**Product:** a robot cell that cuts branch openings in large steel pipe with an abrasive waterjet.

**Who and why**
- A pipeline service company prefabricates branch connections in its own yards and builds its own equipment.
- Flame cutting burns off the zinc and leaves edges to grind.
- A yard crew must be able to repair the cell with ordinary tools.

**Work**
- Galvanised steel pipe, 2500 mm outside, 12 mm wall, up to 3 m long, about 2.2 t. A crane lowers it in from above.
- Openings in the pipe's side, up to 1.7 m along the pipe and 0.85 m high, with the jet square to the wall.
- Cut line within 1.5 mm of the programmed path, ready for welding.

**Performance**
- 420 MPa water pressure.
- The robot carries 16 kg on a flange to ISO 9409-1-50-4-M6, so that other heads fit.
- At least 3 hours of cutting on stored water; the yard's tap is unreliable.

**Site**
- Open-sided hall with a concrete floor, 5 to 40 °C, spray and garnet everywhere.
- 380 V three-phase, 45 kW in all. Shop air at 0.6 MPa.
- Floor space 6 × 8 m. No module over 1.5 t, the limit of the site's fork truck.
- The robot's controller is bought separately, with its own cabinet. The site provides the fence.

**Safety**
- Any stop, including a power failure, must release the water pressure and hold the robot still.

**Volume, cost and maker**
- 40 cells a year.
- A mid-priced machine: cost matters, but a day's standstill costs more than a better part.
- The maker is a small machine builder. It has no budget for moulds or press tools, and can't get precipitation-hardening stainless steel.

# The design

## The pipe sets the heights

The pipe rests on two cross beams with its underside at 630 mm, so its axis is at 1880. A 670 pedestal puts the forearm at 1955 with the lower arm upright, level with the work.

Each beam carries half the pipe, 10.8 kN, over a span of 1470. In 100 × 100 × 5 tube that gives 10.8 kN · 1470/4 / 57,300 mm³ = 69 MPa.

A portal would need a frame over a pipe whose top is at 3130, in the crane's way, and still need tilting axes. A six-axis arm beside the pipe leaves the top open. Pump, cooler, water and garnet stand behind it, as modules a truck can move.

## Reach and load on each axis

The nozzle tip lies 380 ahead of the wrist's centre along the jet, and 234 to one side. With the head held upward, the hardest point is in the upper far quarter of the opening, about 1410 from the shoulder axis. The arm reaches 705 + √(780² + 135²) = 1497.

The jet pushes little. A 0.35 orifice passes 62 g/s at 917 m/s, so 57 N.

| Axis | Needed, N m | Available, N m |
|---|---|---|
| 1 turret | 123 kg m² (estimate) · 5.2 rad/s² = 640 | 10.5 · 120 · 0.8 = 1008; reducer 980; rated 900 |
| 2 shoulder | stretched level: (33·0.35 + 40·0.71 + 18·1.2 + 2·1.5 + 16·1.70) · 9.81 = 900 | reducer 1000 |
| 3 elbow | (18·0.5 + 2·0.79 + 16·1.0) · 9.81 = 260 | reducer 412 |
| 4 roll | 16 kg at 0.2 m: 31 | 1.27 · 60 · 0.8 = 61 |
| 5 bend | cutting: jet 57 · 0.234 + head's weight 9 = 22; 16 kg at 0.2 m, with about 1 for the wrist itself: 32 | reducer 33 |
| 6 flange | 16 kg, 0.1 m off axis: 16 | reducer 21 |

The link masses are estimates. Two motor sizes serve all six axes. Axes 1 to 3 use cycloidal reducers whose own bearings carry the links. One arcminute of lost motion at 1.73 m is already 0.5 mm, so coarser gearing would use up the 1.5 mm.

The shoulder's brake holds 18 · 121 = 2180 N m. Sixteen M10 at 23 kN on a 100 circle hold 16 · 23 · 0.15 · 50 = 2760 by friction. The pedestal's 500 × 6 column tilts so little under 1500 N m that the nozzle moves about 0.03 mm.

## Choices that decide the cell

| Question | Chosen | Rejected, and why |
|---|---|---|
| Making the pressure | Oil-driven intensifier: 100 piston, 22 plungers | Crank pump: even 12 mm plungers load each rod with 48 kN, a crankcase to develop for 40 a year |
| Water past axes 1 to 4 | Coils of 6.35 steel tube | Swivels: four more moving seals at full pressure |
| Water past axes 5 and 6 | Bought swivels | Coils: ±400° at the same stress needs 20 turns of 184 diameter at the wrist |
| Water cylinders | Stainless liner in an alloy-steel jacket | One stainless wall: a crack has nothing behind it |

## Tube that works as a spring

The roll coil is the hardest worked: 10 turns of radius 92 are 5780 long, and 200° bends them to 193,000 · 3.175 · 3.49/5780 = 370 MPa. Cold-drawn 316 yields at 700. Collet glands keep this bending off the threads.

Pressure alone would yield a plain tube's bore: √3 · 420 · 8.72/7.72 = 822 MPa. The tube goes fully plastic only at 1.155 · 700 · ln(6.35/2.15) = 875 MPa of water. The made pressure pieces are therefore stretched once at 600 MPa, which leaves their bores in compression. Fatigue life must be proved on the test stand.

## Intensifier and cylinders

Oil acts on the piston less one plunger, 7474 mm², and the plunger on 380 mm² of water. So 420 MPa takes 420 · 380/7474 = 21.4 MPa of oil, or 22.5 with about 5% for seals and valve (estimate). A pump for 21 MPa would stop at 413 even without that loss; this one is rated for 28. On the test stand its regulator is set to the oil pressure at which the water shows 420. Its relief valve opens at 23.5, which would put the water at about 440. At 78 L/min of oil the plungers sweep 4.0 L/min; the jet takes 3.7. That oil carries 78/60 · 22.5 = 29 kW, about 33 at the motor's shaft (estimate), of its 37.

At 23.5 MPa the oil pushes with 176 kN. The oil cylinder's bore then sees 23.5 · (125² + 100²)/(125² − 100²) = 107 MPa, and its four M16 rods 176 kN/628 mm² = 280. The plunger presses on its seat in the piston with 176 kN/363 mm² = 484 MPa. C45 would yield there, so the piston is of tempered 42CrMo4, which yields above 550 even in a bar this thick.

The liner is 23/38, the jacket 38/80, with 0.09 of shrink. That puts about 410 MPa of compression on the liner's bore, against 496 of tension from the water. If the liner cracks, water escapes through weep grooves, and the jacket alone sees about 940 MPa against a yield of 1000.

Each check body is pushed off by 707 mm² · 420 = 297 kN. Four M20 rods carry that at 303 MPa.

## Shapes that suit forty a year

| Pieces | Material | Process, and what it asks |
|---|---|---|
| Base, turret | cast iron | sand cast; draft, cores held through later bores, stock on faces |
| Lower arm, arm housing, forearm | A356 | the same, lighter where the arm carries it |
| Fork, wrist body | 6061-T6 | milled from block |
| Gears of axes 1 and 4 | 42CrMo4 | hobbed, induction hardened, seats ground |
| Tubes, liners, valve body | 316, cold-drawn | bent to radius 35 or more; turned |
| Jackets, piston | 42CrMo4 | turned, tempered, ground |
| Check bodies, plugs, head body | 420 | turned, tempered high |
| End blocks, manifold | C45 | turned, milled |
| Motor caps, motor and wrist covers, drums | PA12 | printed from powder; no moulds |
| Cradle, pump frame | S235 tube | sawn, welded |
| Tank, cabinet skins | S235, DC01, some 5052 | laser cut, bent |
| Feeder shell, cones | S235, DC01 | rolled; spun |

Reducers, bearings, frameless motor parts, brakes, encoders, swivels, oil pump, all valves but the cutting valve, and the water container are bought.

## Wires and hoses

Harness, garnet hose and air hose rise through a 52 bore in axis 1, then climb a short way inside the lower arm, with free loops at shoulder and elbow. The wrist motors sit behind the elbow and drive through coaxial shafts, so no wire passes axes 4 to 6. The head's two hoses have a free turn beside the forearm.

A partition keeps the pump's wet side from its switchgear; only wires pass it, in glands.

## Building and repair

The pedestal is welded, machined on top and anchored. Base and turret go on as one unit, then the base coil, motors, lower arm and the finished upper arm, then the rest of the pressure line and the head. The pump is built from the floor up: motor and oil pump, tank, deck with intensifier, panels.

Daily work needs little. The head body unscrews from its delivery tube to change the orifice. A lid lifts off the water filters, return filter and oil filler. Gear rooms except the fork's have plugged grease ports.

## Against the brief

| Target | Verdict |
|---|---|
| Pipe 2500 × 3000, 2.2 t | Met at 3 m: 69 MPa in the beams, which yield at 235. Missed under 2.7 m: such a pipe drops between the beams onto the top rails, so the cradle needs beams that can be set closer |
| Opening 1.7 × 0.85 m, jet square | In reach (1410 of 1497); a path is worked out only along the nearer half of the upper edge of a larger opening, 1980 × 1000, the rest to be tested |
| Line within 1.5 mm | To be tested |
| 420 MPa | At the pump, 22.5 MPa of oil, less about 5% (estimate), gives 22.5 · 0.95 · 7474/380 = 420; the relief valve at 23.5 leaves room for a loss of 1 − 21.4/23.5 = 9%; loss and fatigue life are to be proved. Missed at the head: at 17 m/s some 40 m of 2.15 bore take about 0.023 · 40,000/2.15 · 0.145 = 62 MPa; a wider tube must be chosen, and its coils worked out anew |
| 16 kg on the ISO flange | Hole pattern met; load not shown: axis 5 has only 3% in hand, at rest and on an estimate, if its centre is within 200 of axis 5, so at most 115 ahead of the flange, and within 130 of axis 6; with the wrist weighed and acceleration added, axis 5 may need a stronger reducer |
| 3 h on stored water | Met: 940 L at 4.0 L/min, 3.9 h |
| 6 × 8 m | Met: 4.85 × 7.0 m without the robot's controller, and at most 0.6 m more each way with doors open |
| 1.5 t a module | Pump estimated at 1100 kg dry; to be weighed |
| 45 kW | Not shown: pump 37/0.93 = 40, fans, booster and controls 1.3, arm about 2 (estimate) make 43 while cutting; every motor at its full rating would take 49, so a cap on the arm's power while the pump runs must be worked out for its controller |
| 5 to 40 °C | About 5 kW of oil heat, cooler 15 kW; to be tested hot |
| Spray and garnet | Missed at the pump's switchgear, whose bay has open air slots; these must be closed, the bay's panels and lid gasketed, with strips behind the panels' upright edges, and a closed heat exchanger fitted, its size to be worked out at 40 °C from the switchgear's heat and what the hot oil tank sends through the partition; the door of the feeder's control box leaves gaps of up to 2, and needs a seal all round, a lip on the box to meet it, whose folds are to be worked out, and a breather for the valves' spent air; the arm's seals are to be tested |
| Shop air at 0.6 MPa | Met: 2.3 kN on the cutting valve's piston, against a spring of 1.8 kN |
| Repair with ordinary tools | To be tested; shrunk or stretched pressure pieces must be swapped whole |
| Safe on any stop | Normally open bleed valve, spring-applied brakes; to be tested |
| Mid-priced | Not costed |

Weak spots:
- The shoulder has only about 10% in hand, on estimated masses and without acceleration. This stays open: the links must be weighed and the sum redone before release, and a larger reducer fitted if it comes out too high.
- Past about 120° forward the lower arm meets the base coil, so the controller's limit for the shoulder is set to 115°.

On castors the empty feeder would lean only about 8° (estimate) before it tips. So its legs are bolted to three anchors in the concrete, and it can't be rolled aside. The crane holds it until the nuts are tight. A push of 1 kN at its lid then pulls on one anchor with 1280/570 = 2.2 kN at most.

The model that follows still has the fixed cradle beams, the narrow pressure tube, the open switchgear bay and the unsealed control box. All four must be changed before release; spray on the bay's live switchgear could hurt someone.

design.py (build123d, millimetres) builds the pieces and their assembly, and ends with product, the parts list, where each made piece names the folder of its shop programs. Part 1 of 8:

FILE: design.py
"""Abrasive waterjet cell: a six-axis arm on a pedestal, pipe cradle, 420 MPa intensifier pump, oil cooler, water container and garnet feeder."""
import functools
import math
from bisect import bisect
from collections import defaultdict
from itertools import accumulate
from types import SimpleNamespace as Sizes

from build123d import *


def ring(d, count, start=0):
    """Spots evenly spaced on a bolt circle."""
    return [(d / 2 * math.cos(a), d / 2 * math.sin(a)) for a in (math.radians(start + 360 * k / count) for k in range(count))]


def corners(x, y):
    return [(x, y), (-x, y), (-x, -y), (x, -y)]


X, Y, Z = Vector(1, 0, 0), Vector(0, 1, 0), Vector(0, 0, 1)
UP, DOWN = (Align.CENTER, Align.CENTER, Align.MIN), (Align.CENTER, Align.CENTER, Align.MAX)

# Metric screws: coarse pitch, clearance hole, head and key
PITCH = {2: 0.4, 2.5: 0.45, 3: 0.5, 4: 0.7, 5: 0.8, 6: 1, 8: 1.25, 10: 1.5, 12: 1.75, 14: 2, 16: 2, 20: 2.5, 24: 3, 27: 3}
CLEAR = {2: 2.4, 2.5: 2.9, 3: 3.4, 4: 4.5, 5: 5.5, 6: 6.6, 8: 9, 10: 11, 12: 13.5, 16: 17.5, 20: 22, 24: 26}
HEAD = {2: 3.8, 2.5: 4.5, 3: 5.5, 4: 7, 5: 8.5, 6: 10, 8: 13, 10: 16, 12: 18, 16: 24, 20: 30}
KEY = {2: 1.5, 2.5: 2, 3: 2.5, 4: 3, 5: 4, 6: 5, 8: 6, 10: 8, 12: 10, 16: 14, 20: 17}
NUTS = {6: (10, 5.2), 8: (13, 6.8), 10: (16, 8.4), 12: (18, 10.8), 16: (24, 14.8), 20: (30, 18)}  # across flats, height
BUTTONS = {4: (7.6, 2.2), 5: (9.5, 2.75), 6: (10.5, 3.3)}  # head diameter, height
PRESS_NUT_HOLE = 6.4
BEARINGS = {608: (8, 22, 7), 6000: (10, 26, 8), 6002: (15, 32, 9), 6012: (60, 95, 18), 6204: (20, 47, 14), 6205: (25, 52, 15), 6808: (40, 52, 7), 6900: (10, 22, 6), 6903: (17, 30, 7)}
LEAD = 0.5  # lead-in chamfer
PRESS = 0.04  # interference of a press fit
SLIP = 0.04  # play of a pilot in its seat
BEARING_GRIP = 0.02  # of a seat on the outer ring that it locates
BOND = 0.06  # play of a bonded seat
SQUEEZE = 0.8  # of a seal's lips, on the diameter
STOCK = 3  # on a casting's machined faces
FLAT, FLAT_LONG = 0.5, 8  # on a shaft, under a hub's set screw
GREASE_PORT, ZERO_MARK = 10, 3  # M10 x 1 for a taper plug; a drilled mark on each side of a joint, in line at its zero

WHITE, GREY, DARK, ORANGE, STEEL, BLACK = "#e9e9ee paint", "#b4b6bd paint", "#30343a paint", "#e07808 paint", "stainless steel", "black plastic"
EARTH = "#8ab82a plastic"
# What holds 420 MPa is tough. For want of 15-5 PH, each vessel is a liner of cold-drawn 316, yielding at 700 MPa, in a dry jacket of tempered 42CrMo4, yielding at 1000:
# a cracked liner leaks at the weep holes, and the jacket holds. Valve body and tubes are of the same 316; plugs, glands and check bodies are of 420, tempered high to yield at 750
WETTED_STEEL, JACKET_STEEL, JACKET_HRC, PLUG_STEEL, PLUG_HRC = "stainless steel 316", "alloy steel 42CrMo4", 36, "stainless steel 420", 30
WORKING, PROOF, AUTOFRETTAGE = 420, 525, 600  # MPa; the last yields each bore once, on the test stand, and leaves it in compression
# Metal seals on a 60 degree cone, in a band one wide: the male tip is 1 larger than the bore, and the female mouth 3
CONE_TIP, CONE_MOUTH, CONE_SLOPE = 1, 3, math.tan(math.radians(30))
CONE_SINK = (CONE_MOUTH - CONE_TIP) / 2 / CONE_SLOPE

# The arm's axes
FOOT = 670  # the pedestal's height
SHOULDER_HEIGHT, SHOULDER_AHEAD = 445, 150
LOWER_ARM, ELBOW_OFFSET, FOREARM, TO_FLANGE = 705, 135, 780, 85
WRIST_TILT = 35

# Pedestal
FLOOR_PLATE, TOP_PLATE, PLATE_THICK, PAD_HEIGHT = 800, 680, 20, 20
COLUMN_D, COLUMN_WALL, GUSSETS, GUSSET_THICK, GUSSET_FOOT, GUSSET_HEAD = 500, 6, 8, 8, 110, 65
COLUMN_LENGTH = FOOT - PAD_HEIGHT - 2 * PLATE_THICK
ANCHORS, JACKS = corners(360, 360), corners(300, 300)[:3]
ARM_BOLTS = [(215, 170), (-215, 170), (255, -170), (-255, -170)]
FIXTURE_HOLE = 8.5  # holds a casting on the mill's table
POST, POST_SIDE = (255, -305), 40
BASE_DOWELS = [(x, y + math.copysign(26, y)) for x, y in ARM_BOLTS[::3]]
PEDESTAL_EARTH, BASE_EARTH = (250, -245), [(150, -285), (-100, -285)]  # on the base one outside and one inside
REST_HALF, REST_HIGH, REST_D = 110, 178.5, 16
REST_OUT, REST_ASIDE, REST_SKEW = 303, 128, 12  # each rest crosses under the base coil, which slides in and out on it as axis 1 winds it
COIL_RESTS = [(-REST_OUT, -REST_ASIDE, -REST_SKEW), (-REST_ASIDE, REST_OUT, -90 - REST_SKEW), (REST_OUT, -REST_ASIDE, REST_SKEW)]  # x, y, turn

# Servo motors, measured back from the flange
LARGE = Sizes(side=130, corner=164, radius=24, pilot=110, play=0.1, pilot_high=5, circle=145, bolt=8, shield=18, spigot=4, bore=108, length=150, stack=(-143, -43), winding=15, gap=62,
              rear=14, front_bearing=6205, rear_bearing=6204, seal=(25, 42, 7), rotor_seat=30, nose=(22, 21, 45), ties=corners(57, 30), tie=5, tie_length=25,
              cap_screws=corners(34, 57), cap_screw=(4, 12), washer=(44, 0.5, 2),
              brake=(90, 32, 18, 80, 4), encoder=(56, 22, 9, 47, 3), cap=62, plug=20, lead=49, wire=1.6, earth=(-24, 50))
SMALL = Sizes(side=60, corner=80, notch=10, pilot=50, play=SLIP, pilot_high=3, circle=70, bolt=4, shield=10, spigot=3, bore=48, length=60, stack=(-58, -22), winding=7, gap=27,
              rear=8, front_bearing=6002, rear_bearing=6000, seal=(15, 26, 5), rotor_seat=17, nose=(14, 3, 25), ties=corners(26, 13), tie=3, tie_length=16,
              cap_screws=[(15, -26), (-15, 26)], cap_screw=(2.5, 8), washer=(27, 0.3, 1.5),
              brake=(40, 24, 9, 34, 2.5), encoder=(28, 14, 8, 22, 2), cap=50, plug=12, lead=21.5, wire=0.9, earth=(-11, 22.5))
# washer: bore, thickness and room. The rear bearing locates the shaft; the front one floats, and a wave washer takes up the stack's 0.4 either way
WAVES, WAVE_SQUEEZE, MOTOR_EARTH = 3, 0.3, 4
COUPLING_Z, COUPLING_SCREW = 12, 6  # on motor 6

TALL = Sizes(**{**vars(LARGE), "cap": 140})  # motor 1, whose cap holds the turret's terminals
BOLT_WAY, CAP_EDGE = 14, 10  # a large motor's four screws go in through ways in its corners, which the cap closes
# Motor 3's cap is a hood that flows into the arm housing; along the motor, forward and up
HOOD_ROWS = [(-246, -60, 60, -62, 58, 3.5, 0), (-212, -66, 66, -67, 66, 4.2, 0), (-182, -70, 70, -70, 73, 5, 0), (-140, -73, 75, -73, 88, 4.6, 0), (-100, -77, 81, -78, 106, 3.8, 0),
             (-50, -84, 87, -85, 112, 2.9, 0), (-5, -88, 89, -88, 112, 2.2, 0)]
COVER_WALL, CAST_GAP = 2.5, 2  # a printed shell's wall, and its gap to a cast skin

# Base and axis 1
BASE_D, BASE_HEIGHT, BASE_WALL, BOX_WIDTH, BOX_REAR, LUG_HEIGHT = 420, 160, 11, 420, -330, 36
BASE_ROOF, BASE_CEILING = BASE_HEIGHT - 10, BASE_HEIGHT - 22
WINDOW, WINDOW_Z, PLATE_SCREWS = (280, 84), 72, corners(152, 48) + [(0, 50), (0, -50)]
CARRIER_SCREWS, CASE_1_SCREWS, WHEEL_SCREWS = ring(160, 8, 22.5), [s for s in ring(236, 12, 15) if s[1] > -100], ring(94, 6)
TURRET_Z, DECK_D, DECK = 200, 276, 62
GEARS_1 = Sizes(module=2, pinion=30, wheel=100, z=20, width=20, thin=0.08)
SLEEVE_D, SLEEVE_SEAT, WHEEL_BORE, CENTRE_SEAL = 58, 60, 76, 9
MOTOR_1_Y = -GEARS_1.module * (GEARS_1.pinion + GEARS_1.wheel) // 2
HUB_Z = SHOULDER_HEIGHT - TURRET_Z
MOTOR_2_X, MOTOR_3_X, ARM_X = -50, -4, 115  # the motors' flanges, and the lower arm's inner face
TURRET_ROWS = [(30, 48, 132, -70, 70, 3, 0), (90, 46, 160, -66, 60, 3.5, 0), (160, 40, 232, -62, 48, 4.5, 0), (HUB_Z - 10, 32, 268, -62, 44, 5, 0), (HUB_Z + 118, 32, 268, -62, 44, 5, 0)]
BRACKET_SCREWS = [(120, 20), (120, -20)]

# Cycloidal reducers of axes 2 and 3, measured from the case's flange
REDUCER_2 = Sizes(x=70, spigot=160, deep=18, flange=200, thick=20, high=40, out=134, case_screws=ring(180, 12, 15), out_screws=ring(100, 16), out_size=10, motor=MOTOR_2_X)
REDUCER_3 = Sizes(x=78, spigot=120, deep=16, flange=160, thick=18, high=33, out=104, case_screws=ring(142, 16, 360 / 32), out_screws=ring(86, 15), out_size=10, motor=MOTOR_3_X)
RECESS, WEB = 4, 20  # the lower arm's pilot recess, and its web under the screws
CASE_SCREW, CASE_SCREW_LENGTH = 8, 35
# At 23 kN an M10, 14.5 kN an M8 and friction 0.15 the outputs hold 2760 and 2230 N m, and the cases 2350 and 2470; a brake gives 2180
HUB_DOWEL, HUB_EARTH = (25, 0), (0, 25)
HUB_PIN = (12, 24, 14)  # a diamond pin: diameter, length and head
LINER_D, LINER_PORT_X = 106, -37  # the liner that keeps reducer 2's grease out of the turret's neck

# Lower arm
ARM_MID, ARM_OUTER, ARM_WALL, HUB_OPENING = 178, 245, 8, 126
ARM_ROWS = [(-125, -125, 125, -238, -120, 4.5, -ARM_MID), (10, -125, 125, -238, -120, 4.5, -ARM_MID), (150, -104, 104, -236, -121, 4, -ARM_MID), (330, -82, 82, -230, -126, 3.5, -ARM_MID),
            (520, -80, 80, -230, -126, 3.5, -ARM_MID), (LOWER_ARM - 10, -100, 100, -238, -120, 4.5, -ARM_MID), (LOWER_ARM + 100, -100, 100, -238, -120, 4.5, -ARM_MID)]
DRUM_SCREWS, RAIL_SCREWS, RAIL_PAD = ring(146, 4, 45), [(-24, 270), (24, LOWER_ARM - 270)], 238
HARNESS_HOLES = (200, 340)  # the upper one lies outside the circle that the motor cover sweeps
HARNESS_HOLE, HARNESS_BUSH = 40, 44  # as cored, and as milled
ELBOW_LOOP_X = 45  # the elbow's free loops hang beside the shoulder's

# Arm housing, measured from the elbow
HOUSING_REAR, HOUSING_FRONT, HOUSING_WALL, HOUSING_TOP = -75, 180, 8, 212
HOUSING_ROWS = [(-90, 69, 201, -110, 110, 4.5, 0), (-5, 69, 201, -110, 110, 4.5, 0), (60, 69, 201, -92, 92, 3.4, 0), (125, 69, 201, -72, 72, 2.3, 0), (195, 68, 202, -67, 67, 2, 0)]
GEARS_4 = Sizes(module=1.5, pinion=18, wheel=72, y=-20, width=16, thin=0.02)  # run in as a pair: 2.5 arcminutes of backlash, 0.28 at the nozzle
GEARS_5 = Sizes(module=1.5, pinion=40, wheel=50, width=16, face=7, hub=8, screw=5, thin=0.04)  # at the same centres, in the same grease
SIDE_MOTOR = GEARS_4.module * (GEARS_4.pinion + GEARS_4.wheel) / 2
MOTOR_PLATE, SPACER, GEARHEAD = 10, 28, 50
HOUSING_SCREWS, COVER_SCREWS, RETAINER_SCREWS, ROLL_WHEEL_SCREWS = corners(58, 50), corners(34, 54), ring(117, 6), ring(44, 12)
HOUSING_DOWELS = [(72, 50), (-72, 50)]  # they place the motor plate, and with it both pinions and motor 6
COVER_ROWS = [(-250, 73, 197, -105, 105, 4.5, 0), (-200, 70, 200, -109, 109, 4.5, 0), (HOUSING_REAR - MOTOR_PLATE, 69, 201, -110, 110, 4.5, 0)]
HARNESS_SOCKET = (0, -215, 66)
BAR_FEET, FOOT_SCREWS = (-52, 140), [(16, 0), (-16, 0)]
SPINDLE_REAR, SPINDLE_FRONT, ROLL_BEARINGS = -4, 200, (100, 160)
SPINDLE_SHOULDER = ROLL_BEARINGS[1] + BEARINGS[6012][2]
RETAINER_GAP = 0.5  # the retainer's spigot clamps the outer rings, and its flange stays off the housing
SPINDLE_SCREWS = ring(76, 8, 22.5)

# Forearm and wrist, measured from the wrist's centre
FORK_REAR, CARRIER, FORK_FLOOR, CHEEK_IN, CHEEK_OUT, CHEEK_R, ROOT_HALF = -208, 8, -68, 42, 60, 49, 38
FORK_FLANGE, FORK_EAR = 12, (32, 55)  # thick; the upper corner of the ear that takes the screws
FOREARM_LENGTH = FOREARM + FORK_REAR - CARRIER - SPINDLE_FRONT
FOREARM_ROWS = [(-12, -63, 63, -63, 63, 2, 0), (60, -62, 62, -62, 62, 2, 0), (170, -56, 56, -57, 57, 2.1, 0), (280, -57, 57, -63, 63, 2.6, 0), (FOREARM_LENGTH + 12, -60, 60, -79, 79, 3.3, 0)]
FOREARM_ROOM = (FOREARM_LENGTH - 14, -59, 59, -70, 70, 3, 0)  # the last row of its core
# Two shells carry the forearm's skin on over the fork, and close the belt rooms
WRIST_ROWS = [(FORK_REAR - CARRIER + 0.5, -60, 60, -77, 77, 3.2, 0), (-175, -59, 59, -86, 86, 3.2, 0), (-100, -58, 58, -87, 87, 3.2, 0), (61, -61, 61, -87, 87, 3.2, 0)]
COVER_PLAY = 0.3
FORK_SCREWS = corners(24, 48)
APEX_5, APEX_6 = -159, -108
MITRE = Sizes(module=1.5, teeth=24, face=8, hub=26, back=31, screw=26)
PULLEY_TEETH, PULLEY_D, BELT_WIDTH, BELT_THICK, PULLEY_X, PULLEY_SCREW = 36, 33.6, 9, 1.3, 61, 4
IDLER_D, IDLER_THROW = 20, 3
IDLER_Z = {APEX_5: 6.6, APEX_6: 10.6}  # the rollers dip into 3M belts of 432 and 330, so that their throw takes up 1.6 and 2.1 each way
STEADY_BUSH, INNER_BEARING = 10, 608  # three bushes leave the inner shaft spans of 335: it whirls at 10800 rpm, and runs at 3750
CARTRIDGE_SCREWS, WAVE_5_SCREWS, WAVE_6_SCREWS, BEND_SCREWS, FLANGE_SCREWS = ring(50, 4, 45), ring(81, 8, 22.5), ring(71, 6, 30), ring(30, 8), ring(48, 4, 22.5)
CHEEK_SCREWS = [(y, z) for y in (-192, -62) for z in (29, -29)]
WRIST_HALF, WRIST_R, NOSE, NOSE_D, NOSE_FOOT = 40, 46, 44, 79, 32
WRIST_SEAL = (*BEARINGS[6808][:2], 5)  # outside the support bearing, in its seat; its lips run on the cartridge
SUPPORT_X = WRIST_HALF - WRIST_SEAL[2] - BEARINGS[6808][2]  # the bearing's inner face, where the cartridge ends
TOOL_SCREWS, TOOL_DOWEL = ring(50, 4, 45), ring(50, 1)  # ISO 9409-1-50-4-M6, with its 6 H7 pin hole
FLANGE_DOWEL = ring(48, 1, 180)

# Pressure line: 1/4 in tube, wound into a coil at each of axes 1 to 4. It is bought cold-drawn, yielding at 700 MPa, and coned at its ends
LINE_D, LINE_BORE, LINE_BEND, TUBE_END = 6.35, 2.15, 35, 8
PUMP_LINE_D, PUMP_LINE_BEND = 9.5, 50  # 3/8 in tube inside the pump. Both sizes are bent to their maker's least radius
GLAND, GLAND_COLLET, GLAND_D = 36, 8, 11  # each gland ends in a collet that grips the plain tube, and keeps the coil's moment off the thread
LINE_THREAD = (14, 0.907)  # length and pitch, 1/4-28 UNF for the collars
FITTING, FITTING_THICK, FITTING_SCREWS = 33, 19, [(10, -10), (-10, -10)]
BRACKET_THICK, RAIL_THICK, RAIL_WIDTH, RAIL_FLANGE, RAIL_END = 5, 5, 90, 32, 85  # the rail runs on past both axes
RAIL_SLOTS, RAIL_SLOT_WIDE = {155: 40, 435: 60}, 20  # their heights and lengths
BASE_COIL = Sizes(r=335, turns=8, rise=63, z=860, lead=330, lengths=3, straight=15, inward=26)  # of 6 m lengths, whose ends turn inward to their couplings
ARM_COIL = Sizes(r=108, turns=8, pitch=7.5, x=352.5, leg=192, straight=15)
ROLL_COIL = Sizes(r=92, turns=10, pitch=7.5, y=222, above=90, below=75)
# Axes 5 and 6 are crossed inside the wrist: a swivel on each axis, a tube through each hollow strain-wave unit, and an elbow where the axes meet
LINE_WAY, CENTRE_ELBOW, ELBOW_NECK = 7, 16, 19
SWIVEL = Sizes(side=24, front=-35, back=13, mouth=-68, screws=[(0, -13), (0, -27)])  # along its axis, from the side port
BEND_SWIVEL, FLANGE_SWIVEL = 151, 169  # their side ports, from the wrist's centre
SWIVEL_SOCKET = SWIVEL.mouth + GLAND - TUBE_END  # where the tube ends in the spindle
WRIST_POSTS, WRIST_POST_D, WRIST_POST_LENGTH, SWIVEL_BRACKET = [(7, -31), (-7, -31)], 8, 28, 3
GUARD_D, GUARD_LENGTH, GUARD_SCREW = 74, 122, 112  # round the head's bracket and the swivel in it
HUB_COVER_D, HUB_COVER = 172, 4
DRUM_D, DRUM_LENGTH, DRUM_CROWN, DRUM_EDGE, DRUM_WALL, DRUM_FEET = 196, 78, 18, 14, 3, ring(64, 2, 90)
BAR_Z, SPINE_REAR, SPINE_FRONT, SPINE_HALF = 263, -155, 250, 23  # the hopper's bracket
TOP_BAR, BAR_SKEW, BAR_END = (30, 15), 10, 20  # the bar crosses ahead of the lower arm, so that the forearm can swing over backward
HOSE_CLIPS, CLIP_D, CLIP_REACH = [(14, -140), (14, 50)], 20, 20  # their screws on the hopper's bracket
HOPPER, HOPPER_D, HOPPER_SPIGOT, HOPPER_LENGTH, HOPPER_SCREWS, HOPPER_FEET = (-130, 235), 100, 93, 160, 3, [(0, 36), (0, -36)]
HOPPER_GROOVE = 89.4  # for an O-ring of 3

# Plug plate and encoder board
CELL_HOLDER, CELL_PEGS = (-8, 12), [(2.75, 6), (49.23, -6)]  # Keystone 2460, for an AA cell
HEADERS = [(-34 + 13 * k, -20) for k in range(6)]
SOCKETS, BOARD_X, BOARD, BOARD_SCREWS, BOARD_GAP = [(-116, 0), (-68, 0)], 65, (110, 64, 1.6), corners(50, 27), 10
HOSE_GLAND, PLATE_EARTH = (-16, 0), (-92, 30)

# Cutting head, measured from where the flange's axis meets the valve
STEM, STEM_D, VALVE_SIDE, VALVE_TOP, VALVE_BOTTOM, VALVE_SCREWS = 170, 38, 50, 30, -46, [(12, 6), (-12, 6)]
VALVE_DOWELS = [(0, 14), (0, -8)]
HEAD_INLET, INLET_Z, INLET_DEEP, NIPPLE_BORE, ELBOW_FLOOR = 137, -10, 16, 3, 6
# 20 kN seat each cone; under 420 MPa its band still presses with 500 MPa or more
NIPPLE_NOSE, VALVE_ROOM, SEAT_D, SEAT_HIGH, OUTLET_DEEP = 6, 4, 9.8, 8, 20
# The needle seal's 20 kN go through its bronze ring and a steel gland into the valve body; the actuator takes only its spring's
NEEDLE_SEAL_D, NEEDLE_SEAL_Z, NEEDLE_RING_Z, GLAND_Z = 8, 7, 12, 16
# The spring shuts the valve with 1800 N, against 1320 N of water under the needle at 420 MPa; air alone opens it, with 2270 N
SEAT_Z, SEAT_BORE, SEAT_CONE, NEEDLE_D, NEEDLE_LIFT = -20, 1, 0.3, 2, 1.5
ACTUATOR_D, ACTUATOR_BORE, ACTUATOR_Z, ACTUATOR_FLOOR = 80, 70, VALVE_TOP + 10, 7
ORIFICE_Z, MIXER_Z, COLLET_Z, FOCUS_D, FOCUS_LENGTH = -141, -158, -181, 7.14, 76
# 12 kN hold the orifice's mount on a ledge of its own, at 300 MPa, and a face seal in the tube's nose shuts the joint; the mixing insert takes no load
MOUNT_D, MOUNT_Z, MIXER_D, FACE_SEAL = 14, ORIFICE_Z - 5, 12, (5, 2)
GARNET_Z, GARNET_KEY = MIXER_Z + 6, 6  # the inlet's nose keeps the insert from turning
TUBE_LENGTH, STEM_LENGTH = SEAT_Z - SEAT_HIGH + CONE_SINK - ORIFICE_Z, HEAD_INLET - ELBOW_FLOOR - VALVE_SIDE / 2 + INLET_DEEP + 2 * CONE_SINK

# Cradle and pipe
CRADLE_AT, CRADLE_LENGTH, CRADLE_WIDTH, CRADLE_HEIGHT, CRADLE_TUBE = (-330, 2395), 2900, 1570, 630, (100, 100, 5)
CRADLE_SIDE, BEAM_LENGTH, STAKE_LENGTH, STAKE_CAP = CRADLE_TUBE[0], 2500, 755, 5
PIPE_D, PIPE_WALL, PIPE_LENGTH, PIPE_OPENING = 2500, 12, 3000, (1980, 1000)
CHOCK = (600, 70, 10)  # width, overlap with the beam, thickness

# Pump cabinet, measured from its middle
PUMP_AT, PUMP_HALF, PUMP_DEEP, PUMP_FOOT, PUMP_TOP, FOOT_PLATE = (-470, -2475), 745, 600, 70, 1027, 16
CORNER_TUBE, RAIL_TUBE, MULLION_TUBE, SKIN, LID, PAN = (100, 100, 5), (80, 50, 5), (60, 30, 3), 2, 3, 6
BAY_X, BAY_Y = PUMP_HALF - CORNER_TUBE[0], PUMP_DEEP - CORNER_TUBE[0]  # the posts' inner faces
RAIL_W, RAIL_H = RAIL_TUBE[:2]
PAN_Z, DECK_Z, DECK_THICK = PUMP_FOOT + RAIL_H + PAN, 650, 10
BOW, BOW_HALF, BOW_RADIUS, DOOR_EDGE, DOOR_GAP, DOOR_RETURN, DOOR_Z = 135, 360, 900, 45, 3, 26, (75, 1022)  # the bow's tangents meet at BOW_HALF
PIVOT_INSET, DOOR_LEAF_SCREWS, PANE_OPENING, PANE_TURNS = 12, (-20, 20), (190, 85), (7, 22)  # the doors' hinges lie inside
HINGE_LINE, REAR_RAIL, LID_HINGES, DOOR_HINGES = -30, 350, (-560, 30, 620), (250, 780)
LEAF_SCREWS, LEAF, KNUCKLE, OPENS, CABLE_HOLE = [(-20, 17), (20, 17)], 3, 5, 100, 60
# Behind the hinges' strip a service lid lifts off the filters and the oil filler, and a lid screwed down shuts the switchgear in
LID_SEAMS, LID_GAP = (HINGE_LINE + 28, REAR_RAIL + 5), 1
GRIP_KNOBS, LID_SCREWS = [(x, REAR_RAIL - 15) for x in (-390, 410)], [(x, REAR_RAIL + 20) for x in (-480, 480)]  # the pump has no lifting eyes: it is moved on forks, under its frame
PIVOT_X, PIVOT_Y = BAY_X - PIVOT_INSET, SKIN + KNUCKLE - PUMP_DEEP
LOCK_X, LOCK_Z, STRIP_Z, STRIP_HIGH = 88, 773, 880, 125
FRONT_KNOBS, REAR_KNOB, MAST_SCREW, MAST_AT, MAST_D = [(-620, -540), (620, -540)], (-600, 540), (600, 540), (554, 540), 50
MAST = [Vector(0, 0, 0), Vector(0, 0, 290), Vector(110, 0, 450)]
STOP_AT, SLOT, SLOT_Z, HOSE_Y = (440, 897), (-480, 255), (890, 975), 215
PORTS = {32: [(255, 780), (-450, 780)], 20: [(137 - 85 * k, 780) for k in range(4)]}
SIDE_SCREWS, SEAM_SCREW, REAR_SCREWS, PANEL_ROWS = (-400, 0, 400), 260, (-500, 0, 500), (PUMP_FOOT + RAIL_H / 2, PUMP_TOP - RAIL_H / 2)
SERVICE_SCREWS, STOP_SCREWS = (-SEAM_SCREW, *SIDE_SCREWS[1:]), SIDE_SCREWS[:1]  # the left side is two panels, which meet at the partition
# A fan high in the right side draws 0.25 m3/s in through the slots before the motor's cowl: the motor's 2.8 kW warm that air by 9 K
VENT_AT, VENT_D, VENT_FLANGE, VENT_DEEP, VENT_SCREWS = (-130, 815), 260, 310, 75, ring(288, 4, 45)

# Oil supply and switchgear. The motor is an IEC 200L on feet, with a flange
DRIVE_AT, MOTOR_FEET, BELL_SCREWS, PUMP_SCREWS = (160, -260, PAN_Z + 220), [(x, y) for x in (-133, -438) for y in (159, -159)], ring(350, 4, 45), [(90.5, 0), (-90.5, 0)]
OIL_TANK, OIL_TANK_Y, TANK_WALL, TANK_FLOOR, TANK_SCREWS = (1100, 270, 420), 160, 3, 18, [(x, y) for x in (580, -580) for y in (112, -112)]
PARTITION_Y, PARTITION_THICK = REAR_RAIL - RAIL_W // 2, 5  # its rear face
PARTITION_MID, PARTITION_HALF, SEAL_LIP = PARTITION_Y - PARTITION_THICK / 2, BAY_X + RAIL_W - 3, 4  # it reaches between the rails to the side panels, and a rubber edge seals it to them
SEAL_SPANS = {"Lower edge seal": (PAN_Z - PAN, DECK_Z - RAIL_H), "Upper edge seal": (DECK_Z, PUMP_TOP - RAIL_H)}
DEVICES = {"Main breaker": (-480, 700, (105, 165, 90)), "Soft starter": (-280, 660, (160, 280, 165)), "Control supply": (-60, 720, (60, 125, 115)), "Safety relay": (60, 720, (45, 100, 115)),
           "Pump controller": (280, 720, (150, 100, 75)), "Auxiliary starter": (120, 430, (135, 170, 100)), "Earth bar": (-480, 260, (30, 90, 20))}
POWER_HOLE, CONTROL_HOLE, FAN_HOLE, VENT_HOLE, CONTROL_WAYS = (595, 470), (-70, 890), (-590, 780), (680, VENT_AT[1]), [(0, 0), *ring(13, 6)]
PARTITION_GLANDS = [("Mains gland", 40, POWER_HOLE), ("Multiple gland", 32, CONTROL_HOLE), ("Small port", 20, FAN_HOLE), ("Small port", 20, VENT_HOLE)]  # only wires pass the partition
REAR_PORTS, REAR_PORT_Z, DECK_HOLE = {510: 40, 400: 32, 320: 32}, 180, (570, -260)  # mains, booster, signals
WATER_PORTS = [(240, 905), (100, 735), (170, 715)]  # feed, pressure line and drain, in the side panel ahead of the partition
ISOLATOR_AT, OPERATOR_AT, ISOLATOR_SHAFT = DEVICES["Main breaker"][:2], (280, 880), 8  # on the rear panel
POWER_CABLE = 27  # 4 x 25 mm2, 90 C, good for 110 A
SUCTION, SUCTION_D, SUCTION_BORE = (505, 220), 54, 50  # 0.9 m/s at the pump's full 104 L/min
CASE_DRAIN, OIL_RETURN, OIL_FILLER, TANK_HATCH_Z, TANK_DRAIN_Z = (420, 320), (-480, 85), (300, 85), 170, 38
OIL_HOSE_BEND, DRAIN_BEND = 120, 60  # the least radii of the 19 bore oil hoses and of the case drain
FILLER_NECK = 320  # it brings the filler up to the service lid
OIL_PROBE, PROBE_SOCKET = 500, (-40, 0, 14)  # the filler's probe stops the pump when the oil is low or over 60 C
FILTER_BOWL, FILTER_HEAD, FILTER_SCREWS = 70, 50, [(54, 0), (-54, 0)]
HATCH_D, HATCH_BORE, HATCH_RIM, HATCH_HIGH, HATCH_COVER, HATCH_SCREWS = 165, 155, 205, 28, 8, ring(186, 8, 22.5)  # a hand hole, for the oil tank and the feeder
SOCKET_D, SOCKET_HIGH = {20: 30, 32: 44}, 16  # weld sockets, by their thread
EARTH_X, EARTH_Y, EARTH_Z, LID_EARTH = 620, -475, 220, (0, 470)  # the studs on doors, panels and rear lid
EARTH_SCREWS = [(EARTH_X, EARTH_Y), (-EARTH_X, EARTH_Y)]
DECK_PLAN, DECK_RAILS, DECK_SCREWS = (-440, 200), (-400, 160), (-600, 600)

# Intensifier, along its axis from the piston's middle
INTENSIFIER_AT, PISTON_D, PISTON_HALF, PLUNGER_D, PLUNGER_LENGTH, STROKE = (0, -270), 100, 40, 22, 220, 120
BLOCK_SIDE, BLOCK_THICK, SPIGOT, OIL_RODS, WATER_RODS, OIL_WAY, OIL_WAY_R = 170, 50, 10, corners(66, 66), corners(45, 45), 14.5, 38
BLOCK_Z = PISTON_HALF + STROKE // 2 + SPIGOT
BARREL_D, BARREL_LENGTH, SEAL_D, SEAL_ROOM, CHECK_FLANGE, CAP_THICK = 80, 180, 30, 16, 26, 45
BARREL_BORE, BARREL_LINER, SHRINK_FIT = 23, 38, 0.09
PISTON_PLAY, BAND, BAND_Z = 0.5, (1.5, 9.7), 8  # two guide bands carry the piston, and keep its steel off the bore
BARREL_Z = BLOCK_Z + BLOCK_THICK - 4
CHECK_Z = BARREL_Z + BARREL_LENGTH
# The water seal's 137 kN go through its backup ring into the seal housing's wall: 440 MPa on the face, 145 in shear
THRUST_WALL, WEEP_GROOVE = 10, (4, 0.5)
RING_LEAD = (3, 1)  # long and wide: 18 degrees lead the seal housing's O-ring into the end block, ISO 3601-2
WEEP_Z = BARREL_Z - THRUST_WALL + 3
CHECK_NOSE, CHECK_BORE, INLET_WAY_R = 20, 6.75, 7.3
SENSOR_FACE, SENSOR_SEAL, SENSOR_THREAD = 61, 1.5, 12
BLOCK_SCREWS, MANIFOLD, GALLERY_Z, HOSE_PORT_Z = (35, -35), (2 * (BLOCK_Z + BLOCK_THICK), 150, 75), 43, 19
VESSEL_AT, VESSEL, VESSEL_PLUG, VESSEL_SEAT, SADDLES = (0, -55), (130, 45, 810), 80, (52, 44, SEAL_ROOM), (-240, 240)  # seat: bore, nose, depth
VESSEL_LINER, CHILL_FIT, PLUG_BORE, BACKUP = 60, 0.06, 8, 6  # the liner goes in chilled, 0.17 smaller; the autofrettage sets it tighter still
VESSEL_Z, SADDLE_SCREWS, TEE_Z = 75, (80, -80), 24
FILTERS, BLEED_AT = [(-480 + 160 * k, 100) for k in range(3)], (520, 100)
FEED_SWITCH_AT = (0, 100)  # it stops the pump when the water behind the filters falls under 0.3 MPa

# Oil cooler, measured from the middle of its front
COOLER_AT, COOLER_DEEP, COOLER_WIDE, COOLER_Z, COOLER_PLATE, STAND_TUBE = (-1690, -2692), 325, 855, (100, 820), 6, (40, 40, 4)
FAN_Z, FAN_D, FAN_SCREWS, FAN_BLADES = 462, 640, ring(616, 6, 30), 5
CORE_SCREWS, COOLER_PORTS, COOLER_FEET, CASE_SCREWS = [(290, z) for z in (190, 460, 730)], [(220, 383), (220, -383)], 385, (80, 260)

# Water container, a 1000 L IBC, and what stands on it
IBC_AT, IBC, IBC_CORNER, PALLET, CAGE_RAILS, CAGE_BAR, TOP_BARS = (1345, -2630), (1000, 1200, 1128), 110, 150, (175, 408, 553, 706, 853, 1118), 20, 200
BOOSTER_AT, BOOSTER_FEET, BOOSTER_SCREWS = (-400, 225), [(x, y) for x in (76, -76) for y in (90, 200)], [(x, y) for x in (-370, -260) for y in (TOP_BARS, IBC[1] / 2 - CAGE_BAR / 2)]
BOOSTER_PLATE, STANDPIPE, DIP_HOSE, FILL_HOSE = 6, (55, 405), (-170, 260), (160, -470)
FILL_X, FILL_Z, FILL_FEET = 255, 1180, (IBC[1] / 2 - CAGE_BAR / 2, TOP_BARS, -TOP_BARS)

# Garnet feeder
FEEDER_AT, SHELL_D, SHELL_WALL, SHELL_Z, FEEDER_LEGS, LEG_TUBE, LEG_Z = (2450, -2920), 590, 3, (400, 1280), ring(590 + 50, 3, -100), (50, 50, 3), (PAD_HEIGHT + 15, 800)
LEG_PLATE, LEG_ANCHOR = (120, 80, 15), 60  # the plate under each leg reaches out to a floor anchor, so far from the leg's middle
CONE_THICK, CONE_HIGH, CONE_RIM, CONES, CONE_HOLE = 3, 200, 25, (385, 1000), SOCKET_D[32] + 0.2
SHELL_PORTS, SHELL_HATCH = [(210, 1000), (305, 850)], (80, 850)  # degrees, height
HANDLE_SCREWS = [(62, 0), (-62, 0)]
SIEVE_D, SIEVE_THICK, SIEVE_RIM, SIEVE_SPOKES, MESH = SHELL_D - 2 * SHELL_WALL - 1, 2, 20, 8, 0.5  # the mesh is half the focusing tube's bore, and passes garnet of 0.2

# The control box is screwed to two brackets on the feeder, with its door away from it; measured from the middle of its back. It is of aluminium, so that the feeder tips less easily before it is anchored
BOX, BOX_AT, BOX_DOOR, BOX_RETURN = (600, 600, 200), (350, -140, 1055), 54, 25
BOX_BRACKETS, BOX_BOLTS, BOX_BOLT_DROP = (850, 1230), (-105, 95), 30  # heights; y
BOX_SCREWS = [(y - BOX_AT[1], z - BOX_BOLT_DROP - BOX_AT[2]) for z in BOX_BRACKETS for y in BOX_BOLTS]
BOX_HINGES, BOX_LOCK, BOX_SEAM = (-200, 200), -215, BOX[2] - BOX_DOOR - 1
BOX_GLANDS, BOX_PLATE, BOX_DEVICES = (-200, -140, -80, 60, 120), 22, {"Valve island": (-140, 0, (150, 80, 60)), "Pump controller": (90, 0, DEVICES["Pump controller"][2])}

# The arm's program, axes 1 to 6: clear of the pipe, along the upper edge of the opening with the jet square to the wall and the nozzle 4 off it, and clear again
AXES = ("turret", "shoulder", "elbow", "roll", "bend", "flange")
APPROACH, RETREAT = (-20, -20, 15, 0, -70, 0), (10, -20, 0, 0, -40, 0)
CUT = [(-30.4, -4.8, 17, 34.6, -73.6, 39.3), (-30.6, -5, 13.3, 33.2, -70.7, 35.1), (-30.3, -5.1, 9.6, 31.8, -68, 30.7), (-29.4, -5.2, 5.9, 30.7, -65.3, 26.2),
       (-28.1, -5.3, 2.7, 26.9, -63.4, 23.3), (-26.3, -5.3, -0.8, 23.2, -61, 20.3), (-23.9, -5.3, -4.1, 19.5, -58.5, 17.4), (-20.9, -5, -7.7, 16.1, -56, 14.4),
       (-17.4, -4.5, -11.4, 12.8, -53.1, 11.3), (-13.3, -3.8, -15, 9.5, -50.4, 8.1), (-8.7, -2.8, -18.7, 5.8, -47.5, 5.1), (-3.8, -1.4, -22.6, 2.3, -44.5, 2.2),
       (1.4, 0.4, -26.6, -1, -41.5, -0.7), (6.8, 2.6, -30.8, -6.5, -38.3, -1.5), (12.3, 5.1, -34.8, -11.9, -35.5, -2.1), (17.7, 8.1, -39.1, -16.9, -32.8, -2.5)]


def facing(point, way=Z, across=None):
    """The plane at a point that looks one way."""
    way = Vector(way)
    return Plane(point, across or (Y if abs(way.X) > 0.9 else X), way)


def at(*plane):
    return facing(*plane).location


def level(z, way=1):
    return facing((0, 0, z), Z * way)


def turned(*outline, on=Plane.XY, mode=Mode.ADD):
    """Revolves an outline of (diameter, z) about the plane's normal; a third number chamfers that corner."""
    points = []
    for before, here, after in zip(outline[-1:] + outline, outline, outline[1:] + outline[:1]):
        b, h, a = (Vector(p[0] / 2, p[1]) for p in (before, here, after))
        points += [h + (b - h).normalized() * here[2], h + (a - h).normalized() * here[2]] if len(here) > 2 else [h]
    with BuildSketch(Plane(on.origin, on.x_dir, -on.y_dir)) as half:
        Polygon(*points, align=None)
    revolve(half.sketch, Axis(on.origin, on.z_dir), mode=mode)


def sleeve(bore, d, z0, z1, on=Plane.XY, mode=Mode.ADD):
    turned((bore, z0), (d, z0), (d, z1), (bore, z1), on=on, mode=mode)


def slab(face, width, height, thick, radius=0, mode=Mode.ADD):
    """A rectangle, centred on the plane, extruded along its normal."""
    with BuildSketch(face) as outline:
        RectangleRounded(width, height, radius) if radius else Rectangle(width, height)
    extrude(outline.sketch, thick, face.z_dir, mode=mode)


def hexagon(face, flats, thick, mode=Mode.ADD):
    with BuildSketch(face) as outline:
        RegularPolygon(flats / 2, 6, major_radius=False)
    extrude(outline.sketch, thick, face.z_dir, mode=mode)


def spanner_flats(across, z, long):
    for way in (Y, -Y):
        slab(facing(way * across / 2 + Z * z, way), 2 * across, long, 5, mode=Mode.SUBTRACT)


def screw_flats(d, *levels, way=X):
    for z in levels:
        slab(facing(way * (d / 2 - FLAT) + Z * z, way), d, FLAT_LONG, 2, mode=Mode.SUBTRACT)


def holes(face, spots, d, depth):
    if spots:
        with Locations([face.location * Pos(*spot) for spot in spots]):
            Cylinder(d / 2, depth, align=DOWN, mode=Mode.SUBTRACT)


def drilled(face, spots, d, depth, point=140):
    """Blind holes that end in the drill's point."""
    holes(face, spots, d, depth)
    with Locations([face.location * Pos(*spot, -depth) for spot in spots]):
        Cone(0, d / 2, d / 2 / math.tan(math.radians(point / 2)), align=DOWN, mode=Mode.SUBTRACT)


def tapped(face, spots, size, depth, pitch=None):
    """Blind tapped holes, drilled two and a half pitches deeper than the thread."""
    pitch = pitch or PITCH[size]
    drilled(face, spots, size - pitch, depth + 2.5 * pitch)
    holes(face, spots, size, depth)


def port(face, size, depth, pitch=1.5):
    """A tapped hole with a flat floor to seal on; the thread stops two pitches short of it."""
    holes(face, [(0, 0)], size - pitch, depth)
    holes(face, [(0, 0)], size, depth - 2 * pitch)


def cone_seat(face, bore):
    """The female cone of a pressure joint, from the face down into a bore."""
    mouth = bore + CONE_MOUTH
    turned((0, 0), (mouth, 0), (0, -mouth / 2 / CONE_SLOPE), on=face, mode=Mode.SUBTRACT)


def cone_length(bore, d):
    """Of the male cone for that bore, from its tip to where it is d across."""
    return (d - bore - CONE_TIP) / 2 / CONE_SLOPE


def grease_ports(ports):
    """Tapped ways into a gear room: (point, the way it opens, depth). A thin wall is tapped right through."""
    for point, way, depth in ports:
        face = facing(point, way).offset(2)
        holes(face, [(0, 0)], GREASE_PORT - 1, depth + 2)
        holes(face, [(0, 0)], GREASE_PORT, 2 + (depth if depth <= WEB else 12))


def zero_mark(point, way):
    drilled(facing(point, way).offset(ZERO_MARK), [(0, 0)], ZERO_MARK, 2 * ZERO_MARK)


def counterbored(face, spots, size, sunk, depth):
    holes(face, spots, CLEAR[size], depth)
    holes(face, spots, math.ceil(HEAD[size] + 0.5), sunk)


def machined(seats):
    """Cuts seats: (middle of the floor, the way it opens, diameter or (width, height), and for a fit the height of its mouth)."""
    for floor, way, size, *mouth in seats.values():
        face = facing(floor, way)
        if isinstance(size, tuple):
            slab(face, *size, 300, 11, Mode.SUBTRACT)
        elif mouth:
            turned((0, 0), (size, 0), (size, mouth[0] - LEAD), (size + 2 * LEAD + 0.2, mouth[0] + 0.1), (0, mouth[0] + 0.1), on=face, mode=Mode.SUBTRACT)
        else:
            sleeve(0, size, 0, 300, face, Mode.SUBTRACT)


def threads(face, spots, size, depth, male=False, pitch=None):
    """The threads of a bought piece, for its entry in the product."""
    return [{"male": male, "d": size, "pitch": pitch or PITCH[size], "from": face.from_local_coords((*spot, 0)), "to": face.from_local_coords((*spot, -depth))} for spot in spots]


def section(x, y0, y1, z0, z1, n, mid, slope):
    """The outline across X at x: y0 to y1 wide at height mid, z0 to z1 high. n: 2 an ellipse, 6 nearly square. Both halves lean in from mid by slope, the draft."""
    y, half, edges = (y0 + y1) / 2, (y1 - y0) / 2, []
    for high in (z1 - mid, z0 - mid):
        lean = min(slope * abs(high), 0.6 * half)
        turns = [k * math.pi / 400 for k in range(401)]
        rise = [abs(math.sin(t)) ** (2 / n) if 0 < k < 400 else 0 for k, t in enumerate(turns)]
        fine = [Vector(x, y + (half - lean * r) * math.copysign(abs(math.cos(t)) ** (2 / n), math.cos(t)), mid + high * r) for t, r in zip(turns, rise)]
        run = [0, *accumulate((b - a).length for a, b in zip(fine, fine[1:]))]
        spots = [(bisect(run, s := run[-1] * k / 12) - 1, s) for k in range(1, 12)]
        points = [fine[0], *(fine[i] + (fine[i + 1] - fine[i]) * ((s - run[i]) / (run[i + 1] - run[i])) for i, s in spots), fine[-1]]
        ways = [Vector(0, -lean, way * high).normalized() * (run[-1] / 12) for way in (1, -1)]
        edges.append(Edge.make_spline(points, ways, parameters=list(range(13)), scale=False))
    return Wire(edges)


def rounded(s, depth, how):
    """Rows that close the end s over depth: a "dome", a barrel about "z", a "disc" (the section turned about z), or "flat" with an edge of that radius."""
    x, y0, y1, z0, z1, n, mid = s
    y, out = (y0 + y1) / 2, []
    for f in (0.12, 0.2, 0.3, 0.4, 0.5, 0.6, 0.7, 0.8, 0.87, 0.93, 0.97, 0.99, 1):
        fy, fz = {"dome": (f, f), "z": (f, 1 - (1 - f) ** 4 * 1.3), "disc": (f, (1 - (1 - f * f) ** (n / 2)) ** (1 / n)), "flat": (1, 1)}[how]
        edge = abs(depth) * (1 - f) * (how == "flat")
        out.append((x + depth * (1 - math.sqrt(1 - f * f)), y + (y0 - y) * fy + edge, y + (y1 - y) * fy - edge, mid + (z0 - mid) * fz + edge, mid + (z1 - mid) * fz - edge, n, mid))
    return out


def even(rows):
    """Rows at even steps, on curves that pass through the given ones and never overshoot them."""
    steps = [math.hypot(b[0] - a[0], max(abs(v - u) for u, v in zip(a[1:5], b[1:5]))) for a, b in zip(rows, rows[1:])]
    rates = [[(v - u) / h for u, v in zip(a, b)] for a, b, h in zip(rows, rows[1:], steps)]
    slopes = [rates[0], *([2 * p * q / (p + q) if p * q > 0 else 0 for p, q in zip(a, b)] for a, b in zip(rates, rates[1:])), rates[-1]]
    out, count = [], min(max(round(sum(steps) / 15), 14), 40)
    for i in range(count):
        s, k = i * sum(steps) / (count - 1), 0
        while k < len(steps) - 1 and s > steps[k]:
            s, k = s - steps[k], k + 1
        t, h = s / steps[k], steps[k]
        out.append([(1 + 2 * t) * (1 - t) ** 2 * a + t * (1 - t) ** 2 * h * p + t * t * (3 - 2 * t) * b + t * t * (t - 1) * h * q for a, b, p, q in zip(rows[k], rows[k + 1], slopes[k], slopes[k + 1])])
    return out


def body(rows, on, wall=0, start=None, end=None, draft=2):
    """A smooth solid along the plane's X through rows (x, y0, y1, z0, z1, n, mid). start, end: (depth, how) closes that end. With wall: the room inside, which runs past an open end."""
    if wall:
        slope = lambda k, i: (rows[min(k + 1, len(rows) - 1)][i] - rows[max(k - 1, 0)][i]) / (rows[min(k + 1, len(rows) - 1)][0] - rows[max(k - 1, 0)][0])
        rows = [(r[0], *(r[i] + wall * math.hypot(1, slope(k, i)) * (1 if i % 2 else -1) for i in range(1, 5)), *r[5:]) for k, r in enumerate(rows)]
    for way, how in ((1, start), (-1, end)):
        first, rest = (rows[0], rows[1:]) if way > 0 else (rows[-1], rows[-2::-1])
        first = (first[0] + way * (wall if how else -bool(wall)), *first[1:])
        rows = ((rounded(first, way * max(how[0] - wall, 1), how[1]) if how else [first]) + rest)[::way]
    rows = even(rows)
    near = [(rows[max(k - 1, 0)], rows[min(k + 1, len(rows) - 1)]) for k in range(len(rows))]
    steep = [min(math.hypot(1, max(abs(b[1] - a[1]), abs(b[2] - a[2])) / (b[0] - a[0])), 4) for a, b in near]
    return Solid.make_loft([on * section(*r, math.tan(math.radians(draft)) * s) for r, s in zip(rows, steep)])


def roofed(low, high, way, reach=300):
    """What lies between two levels along a way square to X, where both faces fall away from the parting x = 0 with draft."""
    fall = reach * math.tan(math.radians(1.5))
    outline = [(-reach, low + fall), (0, low), (reach, low + fall), (reach, high - fall), (0, high), (-reach, high - fall)]
    along = X.cross(way) * 2 * reach
    return Solid.extrude(Face(Wire.make_polygon([X * x + way * h - along for x, h in outline])), along * 2)

def spur(module, teeth, backlash):
    """The outline of an involute gear, with a tooth on +x."""
    pitch, alpha = module * teeth / 2, math.radians(20)
    base, root, tip = pitch * math.cos(alpha), pitch - 1.25 * module, pitch + module
    involute = lambda r: math.tan(math.acos(base / r)) - math.acos(base / r) if r > base else 0
    half = lambda r: (math.pi * module / 2 - backlash) / (2 * pitch) + involute(pitch) - involute(r)
    spot = lambda r, a: (r * math.cos(a), r * math.sin(a))
    foot, step = max(base, root + 0.3 * module), math.tau / teeth
    heel = half(foot) + 0.2 * module / root
    flank, edges = (foot, (foot + tip) / 2, tip), []
    for a in (k * step for k in range(teeth)):
        edges += [Edge.make_line(spot(root, a - heel), spot(foot, a - half(foot))), Edge.make_three_point_arc(*(spot(r, a - half(r)) for r in flank)),
                  Edge.make_line(spot(tip, a - half(tip)), spot(tip, a + half(tip))), Edge.make_three_point_arc(*(spot(r, a + half(r)) for r in flank[::-1])),
                  Edge.make_line(spot(foot, a + half(foot)), spot(root, a + heel)), Edge.make_line(spot(root, a + heel), spot(root, a + step - heel))]
    return Face(Wire(edges))


def folded(face, points, thick, width, radius=None):
    """A strip of sheet whose middle runs along the points, with a bend at each corner; radius: inside, of all bends or of each."""
    with BuildSketch(face) as outline:
        with BuildLine():
            FilletPolyline(*points, radius=[r + thick / 2 for r in radius] if isinstance(radius, list) else (radius or thick) + thick / 2)
        trace(line_width=thick)
    extrude(outline.sketch, width, face.z_dir)


def plate(face, points, thick, radius=0, mode=Mode.ADD):
    with BuildSketch(face) as outline:
        Polygon(*points, align=None)
        if radius:
            fillet(outline.vertices(), radius)
    extrude(outline.sketch, thick, face.z_dir, mode=mode)


def block(low, high, radius=0, mode=Mode.ADD):
    """A box between two corners, with its upright edges rounded."""
    (x0, y0, z0), (x1, y1, z1) = low, high
    slab(facing(((x0 + x1) / 2, (y0 + y1) / 2, z0)), x1 - x0, y1 - y0, z1 - z0, radius, mode)


def box_tube(size, length):
    """Rectangular tube (width, height, wall) along z."""
    width, height, wall = size
    slab(level(0), width, height, length, 2 * wall)
    slab(level(0), width - 2 * wall, height - 2 * wall, length, wall, Mode.SUBTRACT)


def routed(points, radius):
    """The bender's route past corner points: start, heading, toward, and the moves."""
    points = [Vector(p) for p in points]
    ways = [(b - a).normalized() for a, b in zip(points, points[1:])]
    sides = [(v - u * u.dot(v)).normalized() for u, v in zip(ways, ways[1:])]
    moves, toward, taken = [], sides[0], 0
    for a, b, u, v, side in zip(points, points[1:], ways, ways[1:], sides):
        angle, turn = u.get_angle(v), math.degrees(math.atan2(toward.cross(side).dot(u), toward.dot(side)))
        back = radius * math.tan(math.radians(angle / 2))
        moves += [("feed", (b - a).length - taken - back), *[("turn", turn)] * (abs(turn) > 0.01), ("bend", angle, radius)]
        toward, taken = side.rotate(Axis((0, 0, 0), u.cross(side)), angle), back
    return points[0], ways[0], sides[0], moves + [("feed", (points[-1] - points[-2]).length - taken)]


def bent_tube(route, d, bore):
    """Sweeps a tube along a route: start, heading, toward, and the bender's moves."""
    point, heading, toward, moves = route
    point, edges = Vector(point), []
    for kind, size, *more in moves:
        normal = heading.cross(toward)
        if kind == "feed":
            edges.append(Edge.make_line(point, point := point + heading * size))
        elif kind == "turn":
            toward = toward.rotate(Axis((0, 0, 0), heading), size)
        else:
            plane = Plane(point + toward * more[0], -toward, normal)
            if kind == "coil":  # in arcs of about 30 degrees, each tangent to the one before
                arcs = 2 * math.ceil(size / 60)
                for k in range(1, arcs + 1):
                    spot = Vector(more[0], 0, more[1] * size / 360 * k / arcs).rotate(Axis.Z, size * k / arcs)
                    edges.append(Edge.make_tangent_arc(edges[-1] @ 1, edges[-1] % 1, plane.from_local_coords(spot)))
            else:
                edges.append(Edge.make_circle(more[0], plane, 0, size))
            heading, toward = (v.rotate(Axis((0, 0, 0), normal), size) for v in (heading, toward))
            point = plane.origin - toward * more[0] + normal * (more[1] * size / 360 if kind == "coil" else 0)
    with BuildSketch(Plane(route[0], route[2], route[1])) as wall:
        Circle(d / 2)
        Circle(bore / 2, mode=Mode.SUBTRACT)
    sweep(wall.sketch, Wire(edges))


# Standard parts

def make_screw(size, length):
    with BuildPart() as screw:
        turned((0, -length), (size, -length, 0.1 * min(size, 6)), (size, 0), (HEAD[size], 0), (HEAD[size], size, 0.08 * size), (0, size))
        hexagon(level(size, -1), KEY[size], 0.55 * size, Mode.SUBTRACT)
    return screw.part


def make_button_screw(size, length):
    d, height = BUTTONS[size]
    with BuildPart() as screw:
        turned((0, -length), (size, -length, 0.1 * size), (size, 0), (d, 0), (d, 0.15 * height), (0.85 * d, 0.5 * height), (0.48 * d, height), (0, height))
        hexagon(level(height, -1), 0.6 * size, 0.6 * height, Mode.SUBTRACT)
    return screw.part


def make_set_screw(size, length):
    with BuildPart() as screw:
        turned((0, -length), (size, -length, 0.12 * size), (size, 0), (0, 0))
        hexagon(level(0, -1), size / 2, 0.4 * length, Mode.SUBTRACT)
    return screw.part


def make_dowel(d, length):
    with BuildPart() as pin:
        turned((0, 0), (d, 0, 0.1 * d), (d, length, 0.1 * d), (0, length))
    return pin.part


def make_diamond_pin(d, length, head):
    """Its head is relieved along x, toward the pilot that centres the joint, and bears only across."""
    plain = make_dowel(d, length)
    with BuildPart() as pin:
        add(plain)
        with BuildSketch(level(length - head)) as relief:
            Circle(d)
            Polygon((d / 3, 0), (0, 2 * d / 3), (-d / 3, 0), (0, -2 * d / 3), align=None, mode=Mode.SUBTRACT)
        extrude(relief.sketch, head, mode=Mode.SUBTRACT)
    return pin.part


def make_nut(size):
    flats, height = NUTS[size]
    with BuildPart() as nut:
        hexagon(level(0), flats, height)
        turned((size, 0), (1.2 * flats, 0), (1.2 * flats, height - 0.06 * flats), (flats, height), (size, height), mode=Mode.INTERSECT)
    return nut.part


def make_bolt(size, length):
    with BuildPart() as bolt:
        turned((0, -length), (size, -length, 0.6), (size, 0), (0, 0))
        hexagon(level(0), NUTS[size][0], 0.625 * size)
    return bolt.part


def race(number):
    """The outside diameter of a bearing's inner ring."""
    bore, outside, _ = BEARINGS[number]
    return round(bore + 0.32 * (outside - bore), 1)


def make_inner_ring(number):
    bore, _, width = BEARINGS[number]
    with BuildPart() as inner:
        sleeve(bore, race(number), 0, width)
    return inner.part


def make_outer_ring(number):
    _, outside, width = BEARINGS[number]
    with BuildPart() as outer:
        turned((race(number) + 0.1, 0), (outside, 0, 0.3), (outside, width, 0.3), (race(number) + 0.1, width))
    return outer.part


def make_panel_nut(size):
    with BuildPart() as nut:
        hexagon(level(0), round(1.25 * size), 5)
        holes(level(5), [(0, 0)], size, 5)
    return nut.part


def make_press_nut():
    """Self-clinching nut M5; its shank goes into the sheet toward -z."""
    with BuildPart() as nut:
        turned((5, -0.9), (PRESS_NUT_HOLE, -0.9), (PRESS_NUT_HOLE, 0), (8.7, 0), (8.7, 2), (5, 2))
    return nut.part


def make_earth_stud():
    """Flanged weld stud M6 with its ring terminal between two nuts."""
    with BuildPart() as stud:
        turned((0, 0), (18, 0), (18, 2), (6, 2), (6, 15, LEAD), (0, 15))
        hexagon(level(2), NUTS[6][0], 11)
    return stud.part


def make_tube_plug(d, bore):
    with BuildPart() as plug:
        turned((0, 3), (bore - 8, 3), (bore - 8, -14), (bore + SQUEEZE, -14, 1), (bore + SQUEEZE, 0), (d, 0), (d, 6, 3), (0, 6))
    return plug.part


def make_o_ring(d, cord):
    """As it lies in its groove, about its middle; d is the groove's floor."""
    with BuildPart() as seal:
        Torus((d + cord) / 2, cord / 2)
    return seal.part


def make_tube(size, length):
    with BuildPart() as tube:
        box_tube(size, length)
    return tube.part


def make_bent(route, d, bore):
    with BuildPart() as tube:
        bent_tube(route, d, bore)
    return tube.part


def make_shaft_seal(bore, d, width):
    with BuildPart() as seal:
        turned((bore + 1, 0), (d + 0.3, 0, LEAD), (d + 0.3, width, LEAD), (bore + 1, width), (bore - SQUEEZE, width - 1.5), (bore + 2, width / 2), (bore - SQUEEZE, 1.5))
    return seal.part


# Pedestal

def make_floor_plate():
    with BuildPart() as plate:
        slab(level(0), FLOOR_PLATE, FLOOR_PLATE, PLATE_THICK, 15)
        holes(level(PLATE_THICK), [(0, 0)], COLUMN_D - 100, PLATE_THICK)
        holes(level(PLATE_THICK), ANCHORS, CLEAR[20], PLATE_THICK)
    return plate.part
